We build small industrial petrol engines and need a voltage regulator rectifier for the 12 V charging system.
It turns the flywheel coil's alternating current into direct current and stops charging when the battery is full.

1. Input: single phase, 100 to 500 Hz, up to 60 V open circuit. The coil limits itself to about 30 A.
2. Output: 20 A continuous with the engine's fan blowing 40 °C air over the unit. In hotter air it may cut its output but must not fail.
3. Charging stops between 14.0 and 15.0 V.
4. With the key off, it draws less than 0.1 mA from the battery. With the key on, it works a charge lamp of up to 0.2 A.
5. It survives the battery lead coming off at full output.
6. Mounting: flat bracket, two M6 bolts at 70 mm centres, tightened to 10 N·m from above, with 12 mm washers and a socket 15 mm outside.
7. Size, not counting whatever joins it to the socket: at most 105 x 80 x 27 mm. Mass complete: at most 300 g.
8. Harness socket: six receptacles for 6.3 x 0.8 mm tabs (IEC 61210), two rows of three, 8.3 mm apart in the row, rows 7 mm apart, nose 25.5 x 15.3 mm. Looking into your connector, latch side down: coil, lamp, coil above; earth, battery, key below. We have no drawing of its keys and latch; a sample will follow.
9. The socket is fixed up to 120 mm from the unit.
10. Surroundings: engine vibration, rain, dust, oil mist, starts at -30 °C. The socket itself is sheltered.
11. Volume 50,000 a year. Cost aim: 12 euros at your gate.
12. We expect a maker of vehicle electrics with its own board assembly, wiring and test, and the usual suppliers of extrusions, turned parts, mouldings, sheet metal, castings, machining, stampings, cable and coatings.

**Design reasoning**

**Forty-six watts to lose**

Everything starts with heat. At 20 A the current always passes one diode and one thyristor, together about 2.3 V, so 20 × 2.3 = 46 W turns to heat while about 20 × 14.5 = 290 W goes out.

The first choice is how to stop charging. A shunt regulator shorts the coil when the battery is full. This coil then circulates up to 30 A, and 30 × 2.3 = 69 W appears just when nobody needs charge. A series regulator leaves the coil open instead. Its devices must block the open-circuit 60 V, which is easy. I take a half-controlled bridge: two diodes, two thyristors, with the gates released below 14.5 V, the middle of the permitted band.

The key wire switches on the control supply, so almost nothing draws on the battery with the key off. The price is that the gates live off the battery: without one, or below roughly 6 V, the unit does not start. A varistor takes the pulse if the battery lead comes off, and a latch then holds the gates off. A thermistor lowers the charging limit when the board reaches about 115 °C, which covers air hotter than 40 °C.

The heat needs surface. Ten fins standing 8.5 mm above a deck 53 mm long give 10 × 2 × 53 × 8.5 = 9,000 mm². Beyond the deck eight of the fins run down to a ledge 3.5 mm above the bracket and add about 11,500 mm²; the middle two stop short to clear the bolts. Deck, ledges and walls bring the total near 0.03 m². At an assumed 30 W/m²K the casting rises 46 / (30 × 0.03) = 51 K, to about 91 °C.

Carrying the deck out to both ends would be simpler, but it fills twelve gaps about 5.1 mm wide, 20 long and 12 deep. That is 15 cm³, or 40 g, on a unit of 250 g, which leaves only 10 g below the limit. It also buries 12 × 2 × 20 × 12 = 5,800 mm² of fin, about a fifth of the surface, so the ends stay open.

Fin pitch is 7.4 mm with 1.5 mm tips. The gap is 5.9 mm at the top and the deepest is 20.5 mm, 3.5 times its width. A 5 mm pitch would give more fins, but with 1.5° of draft the die steel would be only 2.4 mm thick at the bottom of a 20.5 mm gap.

**One casting or a sawn section**

An extruded section has good fins and cheap tools. But the room for the circuit, about 49.5 x 64 x 12 mm, must be closed at both ends, where the bolts sit. So 38 cm³ would be milled out of each unit, plus the bolt pads. At 50,000 a year and 12 euros that loses to die casting in aluminium A380, which gives fins, pocket, pads and wire notch in one shot. Only the heat seat is milled, and the holes are drilled and tapped in the same set-up. Then it is powder coated with the seat masked.

Die casting asks for draft: 1.5° outside, 3° on the cores. It also needs somewhere to push. An ejector pin cannot push on a 1.5 mm fin tip, so twelve posts 4.4 mm across stand in the fins.

The bolts pass through pads 10 mm high. At 10 N·m an M6 bolt pulls about 10 / (0.2 × 0.006) = 8.3 kN. The boss under it, 11.5 mm across round a 6.6 mm hole, has 70 mm², so it carries 119 MPa against a yield near 160. Hollows beside the bosses keep the pads from being solid lumps.

**Twenty-four millimetres from bracket to fin tip**

The pocket opens toward the bracket and the circuit hangs under the fins. Counted up from the bracket: 0.5 mm free, 2.3 of resin over the tallest live metal, 7.5 of wire pin, 0.8 of board, 0.4 of thermal pad, 4 of floor, 8.5 of fin. That makes 24 mm, inside the 27.

For the power devices I consider leaded packages clamped to the casting, each with its own insulator and clamp. Four of each is too much handling for the price. Surface-mount devices on one board need a single pad and two screws. An aluminium-base board would conduct better, but wire pins pressed through it would meet its metal core. So I use FR4, 0.8 mm thin, with heavy copper and filled vias under the device tabs.

Two M3 x 6 screws draw the board onto collars 0.4 mm high. The 0.5 mm silicone pad is therefore squeezed by a fifth, whatever the torque. The screws engage 5.2 mm of thread, in metal that the two middle posts thicken.

Over the outlines of the four packages, 4 × 16.4 × 11 = 722 mm², a pad of 3 W/mK drops 46 × 0.0004 / (3 × 0.000722) = 8.5 K. With vias and uneven spreading I estimate 17 K from device tab to casting, and a junction near 119 °C.

A gasketed lid would keep out rain, but parts and wires would still shake. Filled epoxy seals, supports and anchors in one pour. The unit can then only be replaced whole.

**Six wires out of the resin**

The socket is up to 120 mm away, so a connector fixed in the case is out and the unit gets a lead. Rectified current has an rms value above its mean: 20 × 1.11 = 22.2 A, taken as 22.5 A. I choose 3.5 mm² copper with thin 125 °C PVC. Key and lamp wires could be far thinner, but one size for all six means one terminal, one pin and one crimp setting, which the price favours.

On the board each wire is soldered in a stamped brass fork 5 mm wide. The wires lie 5.1 mm apart, so forks in one row would have 0.1 mm between them. I stagger them in two rows, and the rear wires pass beside the front forks with 1.1 mm to spare.

Where the wires leave, an NBR grommet fills a notch in the wall. It is there mainly as a dam for liquid resin. Its 2.5 mm holes grip the 3 mm wires, and its flange and lip squeeze the wall.

At the far end, brass blade terminals click into an injection-moulded PA6 plug. A moulded lance springs into a window in each blade. The tabs stop 1.5 mm short of the plug's mouth, so knocks land on the shroud. Wire, PVC sleeving and screws are bought.

**Putting it together**

1. Press the pins into the finished board, then solder and test.
2. Crimp the terminals, and thread the other wire ends through sleeve and grommet.
3. Solder the wires into the forks on the bench, before the casting can draw the heat away.
4. Click the terminals into the plug.
5. Stick the pad on the board, lower board and grommet into the housing together, and drive two screws.
6. Pour with the fins down, the grommet held flush, then cure and test under load.

**Against the list**

- Input: missed. The coil can drive 30 A, and the lead is good for an estimated 22.6 A. Voltage and frequency are to be tested.
- 20 A in 40 °C air and the cut-back in hotter air: to be tested; the junction estimate is 119 °C. Full output depends on the fan.
- 14.0 to 15.0 V: set at 14.5 V, to be tested.
- Key-off drain: estimated at about 0.03 mA, to be tested, as is the lamp.
- Battery lead off: to be tested.
- Mounting: met. 6.6 mm holes at 70 mm; the nearest wall is 8.1 mm from the bolt's axis, and the socket needs 7.5. Lasting clamp force isn't shown: powder coat creeps under hot bolts, so mask the pads and the mounting face too and measure the force left.
- Size: met, 94.3 x 71.4 x 24 mm over the grommet's flange, against 105 x 80 x 27.
- Mass: met with the wire as drawn, 250 g against 300.
- Socket: tab size (6.3 x 0.8 mm), pitch (8.3 and 7 mm), order of the wires and nose room met; the well is at least 25.8 x 15.6 mm for a nose of 25.5 x 15.3. The key ribs and latch catch are my assumption; try them on the sample before the mould is cut.
- Reach: met straight out from the grommet, about 135 mm of free wire plus the plug against 120. Missed off an end: 47 + 120 = 167 mm, against 135 + 24 = 159; off the far side it is missed by more. Ask the buyer where the socket sits; there the lead must be longer.
- Vibration, weather and cold: to be tested. NBR beside a 91 °C casting has little heat margin, so the grommet must change to a hotter-running rubber such as HNBR.
- 50,000 a year: not shown. The processes are all tooled for series work, but soldering, pouring and curing times must be worked out.
- 12 euros: not costed; piece prices and labour must be added up before release. Die casting, one board with two screws, and one wire size serve it.

The thinnest margin is the wire: I estimate 22.6 A allowed in the bundle against 22.5 A. That is no margin, and into a flat battery the coil can drive its full 30 A: the thermistor guards the board, not the lead, and overheated insulation can short and burn. Before release the lead needs a thicker wire. In the same sleeve the permitted current grows with the root of the copper's area, so 30 A takes at least 3.5 × (30 / 22.6)² = 6.2 mm², in a wire about 4 mm thick. Still to be worked out are a crimp that passes the plug's cells, the grommet, the fork and the bends from sleeve to plug, with some of the 50 g left below the mass limit. Then the lead's temperature must be measured at 30 A inside the sleeve. The tabs carry that current too: ask the buyer what the socket's receptacles are rated for. The model still has the 3.5 mm² wire, with the crimp, grommet and fork made for it.

design.py (build123d, millimetres) builds the pieces and their assembly, and ends with product, the parts list, where each made piece names the folder of its shop programs. Its other words: joins: how the copies of a body hold; flexible: thin and springy; order: each copy with the way it comes from, and how far; stands: false if it is held, hung or bolted down; mounted: what a wall, door or bench holds; set: formed after fitting; part_of: the larger machine; in_place: wound, tied or threaded where it sits; yearly: how many are made in a year; spec: the ratings, loads, sizes and flows of such a product; tools: tool points with their payload; harnesses: wires and cables with their ends, holds and runs, cut to length.

FILE: design.py
"""Regulator rectifier, 12 V 20 A: a potted thyristor bridge in a finned die casting, with a six-way pigtail."""
from collections import namedtuple
from functools import cache
from itertools import pairwise
from math import dist, radians, tan

from build123d import *


# Housing; the mounting face is z = 0
HEIGHT, CORNER_R, DRAFT, CORE_DRAFT, ROOT_R = 24, 6, 1.5, 3, 0.8
FINS, FIN_PITCH, FIN_TIP, FIN_END_R = 10, 7.4, 1.5, 2
FIN_L, OUTER_FIN_L, MIDDLE_FIN_L = 93, 80.5, 53
LEDGE_Z, BOLT_PAD_Z, DECK_Z = 3.5, 10, 15.5
FLARE = 2 * HEIGHT * tan(radians(DRAFT))
LENGTH, WIDTH = FIN_L + FLARE, (FINS - 1) * FIN_PITCH + FIN_TIP + FLARE
POST_D, POST_X, OUTER_POST_Y = 4.4, 25, 31.7
MIDDLE_POSTS = [(0, side * 1.5 * FIN_PITCH) for side in (-1, 1)]
BOLT_D, BOLT_X = 6.6, 35  # ISO 273 clearance for M6
MARK_D, MARK_X, MARK_DEPTH = 5.5, 42.8, 0.2
POCKET_L, POCKET_W, POCKET_R, POCKET_Z = 49.5, 64, 3, 13
SEAT_L, SEAT_W, SEAT_R, SEAT_Z = 44, 38, 3, 11.5
COLLAR_D, COLLAR_H, THREAD_L, TAP_DRILL_D, TAP_DRILL_L = 5, 0.4, 6.2, 2.5, 7.2
SCREW_D, SCREW_L, HEAD_D, HEAD_H = 3, 6, 5.6, 2.4  # ISO 7045 M3 x 6, under the two middle posts
RELIEF_L, RELIEF_W, RELIEF_X, RELIEF_Z, BOSS_D, RIB_W = 17, 6.5, 36, 7, 11.5, 7
NOTCH_L, NOTCH_Z = 41, 8

# Wires from left to right
AMPS, AMPS_RMS = 20, 22.5
Lead = namedtuple("Lead", "net colour amps pin_y column row")
FRONT_PINS, BACK_PINS = -26.9, -22.4
WIRES = [Lead("GND", "black", AMPS_RMS, FRONT_PINS, 1, -1), Lead("AC1", "brown", AMPS_RMS, BACK_PINS, -1, 1),
         Lead("KEY", "white", 0.02, FRONT_PINS, -1, -1), Lead("AC2", "brown", AMPS_RMS, BACK_PINS, 1, 1),
         Lead("BAT", "red", AMPS_RMS, FRONT_PINS, 0, -1), Lead("LAMP", "blue", 0.2, BACK_PINS, 0, 1)]
WIRE = "3.5 mm2 thin-wall PVC 125 C"  # one size for all six, so one terminal and one crimp height
WIRE_D, WIRE_PITCH, WIRE_Z = 3, 5.1, 5
WIRE_X = [(i - 2.5) * WIRE_PITCH for i in range(len(WIRES))]

# Grommet
FLANGE_L, FLANGE_Z, FLANGE_T = 51, 9.5, 2
LIP_L, GROMMET_BACK, SQUEEZE, LEAD_IN, WAY_D, SPARE_DEPTH = 44, 4.5, 0.3, 0.6, 2.5, 1.5

# Board, thermal pad, wire pins and resin
BOARD_L, BOARD_W, BOARD_R, BOARD_T, SCREW_HOLE_D = 47, 61, 5, 0.8, 3.2
PAD_T, PAD_LAP, PAD_HOLE_D = 0.5, 1.5, 5.4
BOARD_Z = SEAT_Z - COLLAR_H - BOARD_T
BRASS_T = 0.8
PIN_W, PIN_H, FORK_W = 5, 7.5, 2.6
LEG_W, LEG_L, LEG_LEAD, LEG_PITCH, LEG_HOLE_D = 1.6, 1.5, 0.3, 2.8, 1.75  # the legs' corners bite in their holes
RESIN_Z = 0.5

# Parts on the board: each package's length, width and height, and each part's x, y and angle
POWER_X, ROW_1, ROW_2, SIDE_X = 13, -11.5, 7.5, 20.8
PACKAGES = {
    "TO-263": ((16.4, 11, 4.5), {"D1": (POWER_X, ROW_1, 270), "D2": (POWER_X, ROW_2, 270),
                                 "Q1": (-POWER_X, ROW_1, 270), "Q2": (-POWER_X, ROW_2, 270)}),
    "SOT-23": ((3.5, 3, 1.3), {"Q3": (18.5, 26, 0), "Q4": (3.8, 26, 0), "Q5": (-10.5, 26, 0), "Q6": (SIDE_X, 14, 270),
                               "Q7": (SIDE_X, 7.2, 270), "Q8": (-3, 19.2, 180), "Q9": (SIDE_X, -17.5, 270)}),
    "SOD-123": ((4, 2, 2.6), {"D3": (-17, 22, 0), "D4": (-SIDE_X, 3.1, 270), "D5": (-SIDE_X, -15.9, 270),
                              "D6": (-5.7, 26, 0), "D7": (-17, 19, 0), "D8": (20.3, -21.3, 0),
                              "D9": (SIDE_X, -12.8, 90), "D10": (15.5, 18.3, 180), "D11": (SIDE_X, -7.8, 90)}),
    "R0805": ((3, 1.6, 0.8), {"R1": (15.5, 22.3, 180), "R2": (15, 26, 90), "R3": (-14, 26, 90), "R4": (-17.5, 25, 0),
                              "R5": (-10.5, 22, 0), "R7": (21.8, 18.2, 90), "R8": (SIDE_X, -23.7, 0), "R9": (21.7, 0.6, 270),
                              "R10": (SIDE_X, 10.6, 180), "R11": (3.6, 18.3, 0), "R12": (11.2, 18.3, 180),
                              "R13": (-POWER_X, -21, 0), "R14": (-POWER_X, -2, 0), "R15": (0.3, 26, 90),
                              "R16": (SIDE_X, 3.7, 180), "R17": (0.5, 19.2, 270), "R18": (-13.5, 20, 90)}),
    "R2512": ((7.2, 3.5, 1.4), {"R6": (-SIDE_X, 11, 90)}),
    "C0805": ((3, 1.6, 1.3), {"C1": (-2, 26, 90), "C3": (SIDE_X, -2.5, 180)}),
    "C1210": ((4.2, 2.9, 2.6), {"C2": (11, 25.5, 180), "C4": (7.4, 20, 270)}),
    "V2220": ((7, 6, 2.6), {"RV1": (0, -2, 180)}),
}

# Blade terminal; y = 0 at the root of its tab, z = 0 on its back
BLADE_W, BLADE_L, BLADE_LEAD, BLADE_BEVEL, DETENT_D, DETENT_FROM_TIP = 6.3, 8.2, 1, 10, 1.7, 4.5  # IEC 61210 tab 6.3 x 0.8
BODY_W, BODY_L, TROUGH_R, TROUGH_ANGLE = 6.8, 4.8, 1.6, 150
WINDOW_W, WINDOW_L, WINDOW_Y = 2.6, 2.2, -2.6
# The barrels as crimped: 2.9 mm2 round 3.5 of strands, 6.4 round 6.7 of insulated wire
Barrel = namedtuple("Barrel", "y length flat radius")
STRANDS, GRIP, SEAM = Barrel(-6.8, 3.5, 1.2, 0.65), Barrel(-11.1, 2, 0.6, 1.25), 0.05
TAIL_Y = GRIP.y - GRIP.length

# Plug body, six-way; its tabs lie back to back and take 6.3 receptacles 7.5 wide; y = 0 behind its front wall, the mouth toward +y
PLUG_WALL, PLUG_DRAFT, PLUG_R, PLAY = 1, 0.5, 1, 0.1
COLUMN_PITCH, ROW_PITCH = 8.3, 7
SHROUD_W, SHROUD_H, SHROUD_L = 28, 17.8, 12.5
REAR_W, REAR_H, REAR_L, STEP_Y = 25.6, 16.8, 11.5, -1.8
LANCE_W, LANCE_T, LANCE_L, TONGUE_L, TONGUE_T, PICK_T = 5, 1.5, 9.8, 1.5, 0.5, 0.9
NOSE_W, NOSE_L, NOSE_FLAT, LATCH_PLAY = 2.3, 1.9, 0.4, 0.2
RAIL_W, RAIL_L, STOP_W, STOP_Z, ENTRY = 0.9, 4.2, 1.5, 2.1, 0.25
CATCH_W, CATCH_L, CATCH_H, KEY_W, KEY_H, KEY_PITCH = 5, 4, 1, 1.2, 2, 20

PLUG_AT = Pos(-46.5, -85.5, 11) * Rot(0, 0, 26.5) * Rot(0, 8, 0)
SLEEVE_D, SLEEVE_WALL = 14, 0.5
SLEEVE_WAY = [(8.5, -94.5, 7), (2.5, -105, 7), (-5.5, -116, 7.5), (-16.5, -122, 8.5), (-28, -120, 9.5), (-36, -113.5, 10)]
SLEEVE_ENDS = (-0.5, -0.85, 0), (-0.65, 0.75, 0)
SLEEVE_WIDTHS = [15, 15, 15, 14.5, 13.5, 13, 14, 13.5, 12.5, 13.5, 14.5, 15, 15.5]
WAIST = [(1, -68, 3.5), (1, -68, 6.5), (5.5, -68, 6), (3.5, -68, 3.5), (3, -68, 9), (7, -68, 3.5)]
GATHER, SPREAD, SLACK = (5, -100, 7), (-34, -116.5, 10), 1.5

STANDING = (Align.CENTER, Align.CENTER, Align.MIN)


def die_blade(x0, x1, y, width, floor):
    """The room between two fins, from their tips down to a floor."""
    with BuildPart() as blade:
        with BuildSketch(Plane(((x0 + x1) / 2, y, HEIGHT), x_dir=(1, 0, 0), z_dir=(0, 0, -1))):
            Rectangle(x1 - x0, width)
        extrude(amount=HEIGHT - floor, taper=DRAFT)
        fillet(blade.edges().group_by(Axis.Z)[0], ROOT_R)
    return blade.part


def finned_body():
    """The outside of the housing."""
    gap = FIN_PITCH - FIN_TIP
    channels = [die_blade(-LENGTH, LENGTH, i * FIN_PITCH, gap, DECK_Z) for i in range(-4, 5)]
    ends = [die_blade(MIDDLE_FIN_L / 2, LENGTH, i * FIN_PITCH, gap, LEDGE_Z) for i in (-4, -3, -2, 2, 3, 4)]
    ends += [die_blade(MIDDLE_FIN_L / 2, LENGTH, 0, gap + 2 * FIN_PITCH, BOLT_PAD_Z)]
    ends += [die_blade(OUTER_FIN_L / 2, LENGTH, side * 4.5 * FIN_PITCH, gap + FIN_PITCH, LEDGE_Z) for side in (-1, 1)]
    posts = [MIDDLE_POSTS[1], (0, OUTER_POST_Y)]
    posts += [(x, y) for x in (-POST_X, POST_X) for y in (2.5 * FIN_PITCH, OUTER_POST_Y)]
    with BuildPart() as body:
        with BuildSketch():
            RectangleRounded(LENGTH, WIDTH, CORNER_R)
        extrude(amount=HEIGHT, taper=DRAFT)
        add(channels, mode=Mode.SUBTRACT)
        with PolarLocations(0, 2):
            for end in ends:
                add(end, mode=Mode.SUBTRACT)
        fillet(body.edges().group_by(Axis.Z)[-1].filter_by(Axis.Y), FIN_END_R)
        # Posts and marks where the ejector pins push
        with Locations([(x, side * y, LEDGE_Z) for x, y in posts for side in (-1, 1)]):
            rise = HEIGHT - LEDGE_Z
            Cone(POST_D / 2 + rise * tan(radians(DRAFT)), POST_D / 2, rise, align=STANDING)
        with Locations((-MARK_X, 0, BOLT_PAD_Z), (MARK_X, 0, BOLT_PAD_Z)):
            Cylinder(MARK_D / 2, 2 * MARK_DEPTH, mode=Mode.SUBTRACT)
    return body.part


def pocket(seat_z=SEAT_Z):
    """The room for the circuit, with the board's seat standing on its floor."""
    with BuildPart() as room:
        with BuildSketch():
            RectangleRounded(POCKET_L, POCKET_W, POCKET_R)
        extrude(amount=POCKET_Z, taper=CORE_DRAFT)
        with BuildSketch(Plane.XY.offset(seat_z)):
            RectangleRounded(SEAT_L, SEAT_W, SEAT_R)
        extrude(amount=POCKET_Z - seat_z, taper=-CORE_DRAFT, mode=Mode.SUBTRACT)
        fillet(room.edges().group_by(Axis.Z)[-1], ROOT_R)
        # The screws draw the board down on two collars, which set the pad's squeeze
        with Locations([(x, y, SEAT_Z - COLLAR_H) for x, y in MIDDLE_POSTS]):
            Cylinder(COLLAR_D / 2, COLLAR_H, align=STANDING, mode=Mode.SUBTRACT)
    return room.part


def notch_outline(grow=0):
    with BuildSketch() as outline:
        Trapezoid(NOTCH_L + 2 * grow, NOTCH_Z + grow, 90 - CORE_DRAFT, align=(Align.CENTER, Align.MIN))
        fillet(outline.vertices().group_by(Axis.Y)[-1], ROOT_R + grow)
    return outline.sketch


def reliefs():
    """Hollows under the bolt pads, beside their bosses."""
    with BuildPart() as hollows:
        with BuildSketch():
            with PolarLocations(RELIEF_X, 2), GridLocations(0, RELIEF_W + RIB_W, 1, 2):
                Rectangle(RELIEF_L, RELIEF_W)
        extrude(amount=RELIEF_Z, taper=CORE_DRAFT)
        with PolarLocations(BOLT_X, 2):
            Cone(BOSS_D / 2, BOSS_D / 2 + HEIGHT * tan(radians(CORE_DRAFT)), HEIGHT, align=STANDING, mode=Mode.SUBTRACT)
        fillet(hollows.edges().filter_by_position(Axis.Z, 1, RELIEF_Z - 1), 1.5 * ROOT_R)
        fillet(hollows.edges().group_by(Axis.Z)[-1], ROOT_R)
    return hollows.part


def cores(seat_z=SEAT_Z, hole_d=BOLT_D, hole_draft=0):
    """All that is hollow from the mounting face: pocket, reliefs, the grommet's notch and the bolt holes."""
    hollows, notch = [pocket(seat_z), reliefs()], notch_outline()
    with BuildPart() as steel:
        add(hollows)
        with BuildSketch(Plane.XZ.offset(WIDTH / 2)):
            add(notch)
        extrude(amount=-WIDTH / 4)
        with BuildSketch():
            with PolarLocations(BOLT_X, 2):
                Circle(hole_d / 2)
        extrude(amount=BOLT_PAD_Z, taper=hole_draft)
    return steel.part


def make_housing():
    body, hollows = finned_body(), cores()
    with BuildPart() as housing:
        add(body)
        add(hollows, mode=Mode.SUBTRACT)
        with Locations([(x, y, SEAT_Z - COLLAR_H) for x, y in MIDDLE_POSTS]):
            Cylinder(SCREW_D / 2, THREAD_L, align=STANDING, mode=Mode.SUBTRACT)
            Cylinder(TAP_DRILL_D / 2, TAP_DRILL_L, align=STANDING, mode=Mode.SUBTRACT)
    return housing.part


def make_screw():
    with BuildPart() as screw:
        Cylinder(HEAD_D / 2, HEAD_H, align=STANDING)
        fillet(screw.edges().sort_by(Axis.Z)[-1], HEAD_H / 2)
        Cylinder(SCREW_D / 2, SCREW_L, align=(Align.CENTER, Align.CENTER, Align.MAX))
    return screw.part


def wire_ways():
    """Six ways through the grommet, and a blind spare one at each end."""
    with BuildPart() as ways:
        with BuildSketch(Plane.XZ.offset(FLANGE_T)):
            with Locations([(x, WIRE_Z) for x in WIRE_X]):
                Circle(WAY_D / 2)
        extrude(amount=-FLANGE_T - GROMMET_BACK)
        with BuildSketch(Plane.XZ.offset(FLANGE_T)):
            with Locations((WIRE_X[0] - WIRE_PITCH, WIRE_Z), (WIRE_X[-1] + WIRE_PITCH, WIRE_Z)):
                Circle(WAY_D / 2)
        extrude(amount=-SPARE_DEPTH)
    return ways.part


@cache
def make_grommet():
    """y = 0 is the outside of the housing's wall at the mounting face; flange and lip squeeze that wall."""
    lip, neck, ways = (WIDTH - POCKET_W) / 2 - SQUEEZE, notch_outline(SQUEEZE), wire_ways()
    outer_lean, inner_lean = (FLANGE_Z * tan(radians(a)) for a in (DRAFT, CORE_DRAFT))
    with BuildPart() as grommet:
        with BuildSketch(Plane.YZ) as flange:
            Polygon((-FLANGE_T, 0), (SQUEEZE, 0), (SQUEEZE + outer_lean, FLANGE_Z), (-FLANGE_T, FLANGE_Z), align=None)
            chamfer(flange.vertices().sort_by_distance((SQUEEZE, FLANGE_Z))[0], LEAD_IN)
        extrude(amount=FLANGE_L / 2, both=True)
        with BuildSketch(Plane.YZ) as back:
            Polygon((lip, 0), (GROMMET_BACK, 0), (GROMMET_BACK, FLANGE_Z), (lip + inner_lean, FLANGE_Z), align=None)
            chamfer(back.vertices().sort_by_distance((lip, FLANGE_Z))[0], LEAD_IN)
        extrude(amount=LIP_L / 2, both=True)
        with BuildSketch(Plane.XZ):
            add(neck)
        extrude(amount=-GROMMET_BACK)
        add(ways, mode=Mode.SUBTRACT)
    return grommet.part


def make_thermal_pad():
    with BuildPart() as pad:
        with BuildSketch():
            RectangleRounded(SEAT_L + 2 * PAD_LAP, SEAT_W + 2 * PAD_LAP, SEAT_R)
            with Locations(MIDDLE_POSTS):
                Circle(PAD_HOLE_D / 2, mode=Mode.SUBTRACT)
        extrude(amount=PAD_T)
    return pad.part


def make_board():
    with BuildPart() as board:
        with BuildSketch():
            RectangleRounded(BOARD_L, BOARD_W, BOARD_R)
            with Locations(MIDDLE_POSTS):
                Circle(SCREW_HOLE_D / 2, mode=Mode.SUBTRACT)
            with Locations([(x, -wire.pin_y) for x, wire in zip(WIRE_X, WIRES)]), GridLocations(LEG_PITCH, 0, 2, 1):
                Circle(LEG_HOLE_D / 2, mode=Mode.SUBTRACT)
        extrude(amount=BOARD_T)
    return board.part


LEG_IN, LEG_OUT = (LEG_PITCH - LEG_W) / 2, (LEG_PITCH + LEG_W) / 2
PIN_OUTLINE = [(LEG_IN, 0), (LEG_IN, LEG_LEAD - LEG_L), (LEG_IN + LEG_LEAD, -LEG_L), (LEG_OUT - LEG_LEAD, -LEG_L),
               (LEG_OUT, LEG_LEAD - LEG_L), (LEG_OUT, 0), (PIN_W / 2, 0), (PIN_W / 2, PIN_H)]


def both_sides(half):
    return [*half, *[(-x, y) for x, y in reversed(half)]]


def make_wire_pin():
    """A fork for the stripped wire, on two legs through the board."""
    with BuildPart() as pin:
        with BuildSketch():
            Polygon(*both_sides(PIN_OUTLINE), align=None)
            SlotCenterPoint((0, PIN_H), (0, BOARD_Z - WIRE_Z), FORK_W, mode=Mode.SUBTRACT)
        extrude(amount=BRASS_T)
    return pin.part


BLADE_TIP, COIN = PLUG_WALL + BLADE_L, BLADE_LEAD * tan(radians(BLADE_BEVEL))
TAB_OUTLINE = [(BODY_W / 2, -BODY_L), (BODY_W / 2, BLADE_W - BODY_W), (BLADE_W / 2, 0),
               (BLADE_W / 2, BLADE_TIP - BLADE_LEAD), (BLADE_W / 2 - BLADE_LEAD, BLADE_TIP)]


def trough(angle=TROUGH_ANGLE):
    """The curved section in which the wire lies."""
    with BuildSketch() as section:
        with BuildLine():
            inner, outer = (CenterArc((0, BRASS_T + TROUGH_R), r, 270 - angle / 2, angle) for r in (TROUGH_R, TROUGH_R + BRASS_T))
            Line(inner @ 0, outer @ 0)
            Line(inner @ 1, outer @ 1)
        make_face()
    return section.sketch


def crimped(barrel):
    with BuildSketch() as section:
        with Locations((0, BRASS_T + barrel.radius)):
            SlotCenterToCenter(barrel.flat, 2 * (barrel.radius + BRASS_T))
            SlotCenterToCenter(barrel.flat, 2 * barrel.radius, mode=Mode.SUBTRACT)
            Rectangle(SEAM, BODY_W, align=(Align.CENTER, Align.MIN), mode=Mode.SUBTRACT)
    return section.sketch


def make_terminal(barrel_section=crimped):
    """It is stamped with open barrels, which the crimp press shuts on the wire."""
    neck, barrels = trough(), {barrel: barrel_section(barrel) for barrel in (STRANDS, GRIP)}
    with BuildPart() as terminal:
        with BuildSketch():
            Polygon(*both_sides(TAB_OUTLINE), align=None)
            with Locations((0, BLADE_TIP - DETENT_FROM_TIP)):
                Circle(DETENT_D / 2, mode=Mode.SUBTRACT)
            with Locations((0, WINDOW_Y)):
                Rectangle(WINDOW_W, WINDOW_L, mode=Mode.SUBTRACT)
        extrude(amount=BRASS_T)
        # Both faces of the tip are coined
        with BuildSketch(Plane.YZ):
            with Locations((BLADE_TIP, 0)):
                Polygon((0, 0), (0, COIN), (-BLADE_LEAD, 0), align=None)
                Polygon((0, BRASS_T), (-BLADE_LEAD, BRASS_T), (0, BRASS_T - COIN), align=None)
        extrude(amount=BLADE_W, both=True, mode=Mode.SUBTRACT)
        # The flat body curls into the trough, which also links the barrels
        with BuildSketch(Plane.XZ.offset(BODY_L)):
            Rectangle(BODY_W, BRASS_T, align=(Align.CENTER, Align.MIN))
        with BuildSketch(Plane.XZ.offset(-STRANDS.y)):
            add(neck)
        loft()
        with BuildSketch(Plane.XZ.offset(-GRIP.y)):
            add(neck)
        extrude(amount=GRIP.y - STRANDS.y + STRANDS.length)
        for barrel, section in barrels.items():
            with BuildSketch(Plane.XZ.offset(-barrel.y)):
                add(section)
            extrude(amount=barrel.length)
    return terminal.part


# A cell has its terminal's coordinates
BACK_Z, CELL_W = (ROW_PITCH - BRASS_T) / 2, BODY_W + 2 * PLAY
CELLS = [Pos(wire.column * COLUMN_PITCH, 0, wire.row * BACK_Z) * Rot(0, 0 if wire.row > 0 else 180, 0) for wire in WIRES]
FLOOR_Z, ROOF_Z = PLUG_WALL / 2 - BACK_Z, REAR_H / 2 - PLUG_WALL - BACK_Z
MOUTH_Y, REAR_Y, NOSE_Y = STEP_Y + SHROUD_L, STEP_Y - REAR_L, WINDOW_Y + WINDOW_L / 2 - LATCH_PLAY
LANCE_BACK = [(NOSE_Y, -PLAY), (NOSE_Y, -LANCE_T - PLAY / 2), (NOSE_Y - LANCE_L, -LANCE_T - 1.5 * PLAY),
              (NOSE_Y - LANCE_L, FLOOR_Z + PLAY), (0, FLOOR_Z)]


def facing(y, way):
    """A sketch plane across the plug that looks toward its mouth (1) or its wires (-1)."""
    return Plane((0, y, 0), x_dir=(-way, 0, 0), z_dir=(0, way, 0))


def cell_rib(width, *outline):
    """A side outline in a cell, drafted toward the rear."""
    with BuildPart() as rib:
        with BuildSketch(Plane.YZ):
            Polygon(*outline, align=None)
        extrude(amount=width, both=True)
        with BuildSketch(facing(0, -1)):
            Rectangle(width, REAR_H)
        extrude(amount=-REAR_Y, taper=PLUG_DRAFT, mode=Mode.INTERSECT)
    return rib.part


def plug_cell():
    """The room for one terminal"""
    flare, slot_z = -REAR_Y * tan(radians(PLUG_DRAFT)), BRASS_T + PLAY
    low, high, stop_y = FLOOR_Z - PLUG_WALL, ROOF_Z + PLUG_WALL, STRANDS.y + PLAY
    # The lance's nose springs into the terminal's window; a pick under the tab wedges its tongue away
    lance = cell_rib(LANCE_W, (REAR_Y, -PLAY - ENTRY), (NOSE_Y - LANCE_L, -2 * PLAY), *LANCE_BACK, (0, low), (REAR_Y, low))
    nose = cell_rib(NOSE_W, (NOSE_Y - NOSE_L, -2 * PLAY), (NOSE_Y - NOSE_FLAT, BRASS_T), (NOSE_Y, BRASS_T), (NOSE_Y, -2 * PLAY))
    tongue = cell_rib(NOSE_W, (NOSE_Y, -PLAY), (NOSE_Y + TONGUE_L, -PICK_T), (NOSE_Y + TONGUE_L, -PICK_T - TONGUE_T), (NOSE_Y, -LANCE_T))
    # Two ramps lead the tab's edges down to its slot and hold it on the lance; a rib stops the barrel
    rail = cell_rib(2 * RAIL_W, (0, slot_z), (-RAIL_L, slot_z + PLAY / 2), (REAR_Y, ROOF_Z + ENTRY + flare), (REAR_Y, high), (0, high))
    stop = cell_rib(STOP_W, (0, STOP_Z), (stop_y, STOP_Z + PLAY), (stop_y, high), (0, high))
    with BuildPart() as cell:
        with BuildSketch(facing(REAR_Y, 1)):
            with Locations((0, (FLOOR_Z + ROOF_Z) / 2)):
                RectangleRounded(CELL_W + 2 * flare, ROOF_Z - FLOOR_Z + 2 * flare, PLUG_R / 2)
        extrude(amount=-REAR_Y, taper=PLUG_DRAFT)
        # A lead-in for the barrels
        with BuildSketch(Plane.YZ):
            with Locations((REAR_Y, ROOF_Z - PLUG_R / 2)):
                Polygon((0, 0), (GRIP.length, 0), (0, PLUG_R / 2 + ENTRY + flare), align=None)
        extrude(amount=(CELL_W - RAIL_W) / 2, both=True)
        add([lance, nose, tongue, stop], mode=Mode.SUBTRACT)
        with GridLocations(CELL_W, 0, 2, 1):
            add(rail, mode=Mode.SUBTRACT)
    return cell.part


def make_plug_body():
    cell = plug_cell()
    with BuildPart() as plug:
        with BuildSketch(facing(STEP_Y, 1)):
            RectangleRounded(SHROUD_W, SHROUD_H, PLUG_R)
        extrude(amount=SHROUD_L, taper=PLUG_DRAFT)
        with BuildSketch(facing(STEP_Y, -1)):
            RectangleRounded(REAR_W, REAR_H, PLUG_R)
        extrude(amount=REAR_L, taper=PLUG_DRAFT)
        # The shroud's well, with two ribs that key the mate
        with BuildSketch(facing(MOUTH_Y, -1)):
            RectangleRounded(SHROUD_W - 2 * PLUG_WALL, SHROUD_H - 2 * PLUG_WALL, PLUG_R / 2)
            with Locations((0, PLUG_WALL - SHROUD_H / 2)), GridLocations(KEY_PITCH, 0, 2, 1):
                Rectangle(KEY_W, 2 * KEY_H, mode=Mode.SUBTRACT)
        extrude(amount=MOUTH_Y - PLUG_WALL, taper=PLUG_DRAFT, mode=Mode.SUBTRACT)
        # Cells, each with a slot for the tab and a window for the steel that forms the lance
        with Locations(CELLS):
            add(cell, mode=Mode.SUBTRACT)
            with Locations((0, PLUG_WALL / 2, -PLAY)):
                Box(BLADE_W + 2 * PLAY, PLUG_WALL, BRASS_T + 2 * PLAY, align=STANDING, mode=Mode.SUBTRACT)
            with Locations((0, PLUG_WALL / 2, FLOOR_Z)):
                Box(LANCE_W, PLUG_WALL, -FLOOR_Z, align=STANDING, mode=Mode.SUBTRACT)
        # The catch for the mate's latch lies underneath
        with BuildSketch(Plane.YZ):
            with Locations((STEP_Y, -SHROUD_H / 2)):
                Polygon((0, -CATCH_H), (CATCH_L / 4, -CATCH_H), (CATCH_L, PLAY), (0, PLAY), align=None)
        extrude(amount=CATCH_W / 2, both=True)
    return plug.part


GROMMET_AT = Pos(0, -WIDTH / 2, 0)
PAD_AT = Pos(0, 0, SEAT_Z - COLLAR_H)
BOARD_AT = PAD_AT * Rot(180, 0, 0)
SCREWS_AT = [Pos(x, y, BOARD_Z) * Rot(180, 0, 0) for x, y in MIDDLE_POSTS]
PINS_AT = [Pos(x, wire.pin_y - BRASS_T / 2, BOARD_Z) * Rot(-90, 0, 0) for x, wire in zip(WIRE_X, WIRES)]
FORKS = [(x, wire.pin_y - BRASS_T / 2, WIRE_Z) for x, wire in zip(WIRE_X, WIRES)]
TERMINALS_AT = [PLUG_AT * cell for cell in CELLS]


def make_potting():
    room, pin, screw = pocket(), make_wire_pin(), make_screw()
    buried = [GROMMET_AT * make_grommet(), PAD_AT * make_thermal_pad(), BOARD_AT * make_board(),
              *[at * pin for at in PINS_AT], *[at * screw for at in SCREWS_AT]]
    with BuildPart() as potting:
        add(room)
        split(bisect_by=Plane.XY.offset(RESIN_Z))
        with Locations(FORKS):
            Cylinder(WIRE_D / 2, WIDTH, rotation=(90, 0, 0), align=STANDING, mode=Mode.SUBTRACT)
        # The room of each part, and of the solder round the pins' legs, is a plain box
        for size, places in PACKAGES.values():
            with Locations([Location((x, y, BOARD_Z - size[2] / 2), angle) for x, y, angle in places.values()]):
                Box(*size, mode=Mode.SUBTRACT)
        with Locations([(x, wire.pin_y, BOARD_Z) for x, wire in zip(WIRE_X, WIRES)]):
            Box(PIN_W, LEG_PITCH, BOARD_T, align=STANDING, mode=Mode.SUBTRACT)
        add(buried, mode=Mode.SUBTRACT)
    return potting.solids().sort_by(SortBy.VOLUME)[-1]  # no resin gets under the screws' heads


def sleeve_path():
    with BuildLine() as path:
        Spline(SLEEVE_WAY, tangents=SLEEVE_ENDS)
    return path.edge()


def make_sleeve():
    path = sleeve_path()
    with BuildPart() as sleeve:
        for wall, mode in ((0, Mode.ADD), (SLEEVE_WALL, Mode.SUBTRACT)):
            for n, width in enumerate(SLEEVE_WIDTHS):
                at = n / (len(SLEEVE_WIDTHS) - 1)
                with BuildSketch(Plane(path @ at, x_dir=(path % at).cross(Vector(0, 0, 1)), z_dir=path % at)):
                    with Locations((min(width - SLEEVE_D, 0) / 2, 0)):
                        Ellipse(width / 2 - wall, (SLEEVE_D - max(width - SLEEVE_D, 0)) / 2 - wall)
            loft(mode=mode)
    return sleeve.part


def free_length(*points):
    return round(sum(dist(a, b) for a, b in pairwise(points)) + SLACK)


def pigtail():
    path, ends, runs, wires = sleeve_path(), {}, [], []
    holds = {"gather": {"at": GATHER, "along": SLEEVE_ENDS[0]}, "spread": {"at": SPREAD, "along": SLEEVE_ENDS[1]}}
    for n, (wire, fork, waist, terminal) in enumerate(zip(WIRES, FORKS, WAIST, TERMINALS_AT), 1):
        way = (fork[0], -(WIDTH + POCKET_W) / 4, WIRE_Z)
        tail = tuple((terminal * Pos(0, TAIL_Y, BRASS_T + GRIP.radius)).position)
        ends[f"pin{n}"] = {"on": f"Wire pin-{n}", "by": "solder", "at": fork, "out": (0, -1, 0)}
        ends[f"blade{n}"] = {"on": f"Terminal-{n}", "drawn": f"Terminal-{n}", "by": "spade 6.3", "at": tail,
                             "out": -PLUG_AT.y_axis.direction}
        holds[f"way{n}"] = {"by": "Grommet-1", "at": way, "along": (0, -1, 0)}
        runs += [[f"pin{n}", round(dist(fork, way) - 1, 1), f"way{n}", free_length(way, waist, GATHER), waist, "gather"],
                 ["spread", free_length(SPREAD, tail), f"blade{n}"]]
        wires.append([wire.net, f"pin{n}.1", f"blade{n}.1", f"{WIRE} {wire.colour}", wire.amps])
    bend = [tuple(path @ (i / 5)) for i in range(1, 5)]
    runs.append(["gather", free_length(GATHER, *bend, SPREAD), *bend, "spread"])
    return {"name": "Pigtail", "after": "Terminal-6", "ends": ends, "holds": holds, "runs": runs, "wires": wires}


if __name__ == "__main__":
    screw, wire_pin, terminal = make_screw(), make_wire_pin(), make_terminal()
    assembly = Compound(children=[
        Location() * make_housing(),  # Housing-1
        PAD_AT * make_thermal_pad(),  # Thermal pad-1
        BOARD_AT * make_board(),  # Board-1
        *[at * screw for at in SCREWS_AT],  # Screw
        *[at * wire_pin for at in PINS_AT],  # Wire pin
        GROMMET_AT * make_grommet(),  # Grommet-1
        Location() * make_potting(),  # Potting-1
        Location() * make_sleeve(),  # Sleeve-1
        PLUG_AT * make_plug_body(),  # Plug body-1
        *[at * terminal for at in TERMINALS_AT],  # Terminal
    ])

PINS = [f"Wire pin-{n}" for n in range(1, 7)]
TERMINALS = [f"Terminal-{n}" for n in range(1, 7)]
BELOW, ABOVE, AHEAD = ({"from": way, "travel": 25} for way in ([0, 0, -1], [0, 0, 1], PLUG_AT.y_axis.direction))
product = {
    "name": "Regulator rectifier 12 V 20 A",
    "yearly": 50000,
    "part_of": "petrol engine",
    "pieces": {
        "Housing": {"folder": "housing", "material": "aluminium A380", "finish": "#303030 paint"},
        # Soft ceramic-filled sheet of 3 W/mK on glass cloth, with tacky faces
        "Thermal pad": {"folder": "thermal_pad", "material": "silicone", "finish": "grey rubber"},
        "Board": {"folder": "board", "material": "FR4", "finish": "green plastic"},
        "Screw": {"bought": "ISO7045 M3x6"},
        "Wire pin": {"folder": "wire_pin", "material": "brass C260", "finish": "tin"},
        "Grommet": {"folder": "grommet", "material": "rubber NBR", "finish": "black rubber"},
        "Potting": {"folder": "potting", "material": "cast epoxy", "finish": "black plastic"},  # mineral-filled, class F
        "Plug body": {"folder": "plug_body", "material": "PA6", "finish": "#eee9e6 plastic"},
        "Terminal": {"folder": "terminal", "material": "brass C260", "finish": "tin", "set": True},
        "Sleeve": {"bought": "PVC sleeving 105 C, 13 x 0.5, 61 long", "material": "PVC", "finish": "black plastic", "flexible": True},
    },
    "joins": [["Thermal pad-1", "Housing-1", "glue"], ["Board-1", "Thermal pad-1", "glue"],
              *[["Potting-1", copy, "glue"] for copy in ("Housing-1", "Board-1", "Grommet-1")],
              *[[pin, "Board-1", "solder"] for pin in PINS],
              *[[blade, "Plug body-1", "snap"] for blade in TERMINALS]],
    "harnesses": [pigtail()],
    # The crimped leads are threaded through sleeve and grommet and soldered on the bench, before the board meets its heat sink
    "order": [
        {"group": "circuit", "steps": [
            {"put": ["Board-1"]},
            {"put": PINS, **BELOW},
            {"put": ["Grommet-1"], "from": [0, -1, 0], "travel": 20},
            {"put": ["Sleeve-1"], **ABOVE},
            {"put": TERMINALS, **AHEAD},
            {"put": ["Plug body-1"], **AHEAD},
            {"put": ["Thermal pad-1"], **ABOVE}]},
        {"put": ["Housing-1"]},
        {"put": ["@circuit"], **BELOW},
        {"put": ["Screw-1", "Screw-2"], **BELOW},
        {"put": ["Potting-1"], "in_place": "poured"},
    ],
    "stands": False,
    "mounted": ["Housing-1"],
    # The frequency follows the engine's speed, and the engine's 30 A fuse clears the fault current
    "spec": {"volts": 12, "amps": AMPS, "watts": 290, "watts_lost": 46, "hz": 300, "ka": 0.3, "cooling": "forced air from the engine's fan",
             "grams": 250,
             "mates": [["Housing-1", f"holes {2 * BOLT_X}"], ["Plug body-1", "six-way 6.3 socket"], *[[blade, "tab 6.3 x 0.8"] for blade in TERMINALS]],
             "swap": {"pull": [0, 0, 1], "grip": "Housing-1", "release": "two M6 bolts and the plug", "live": False, "tools": True}},
}
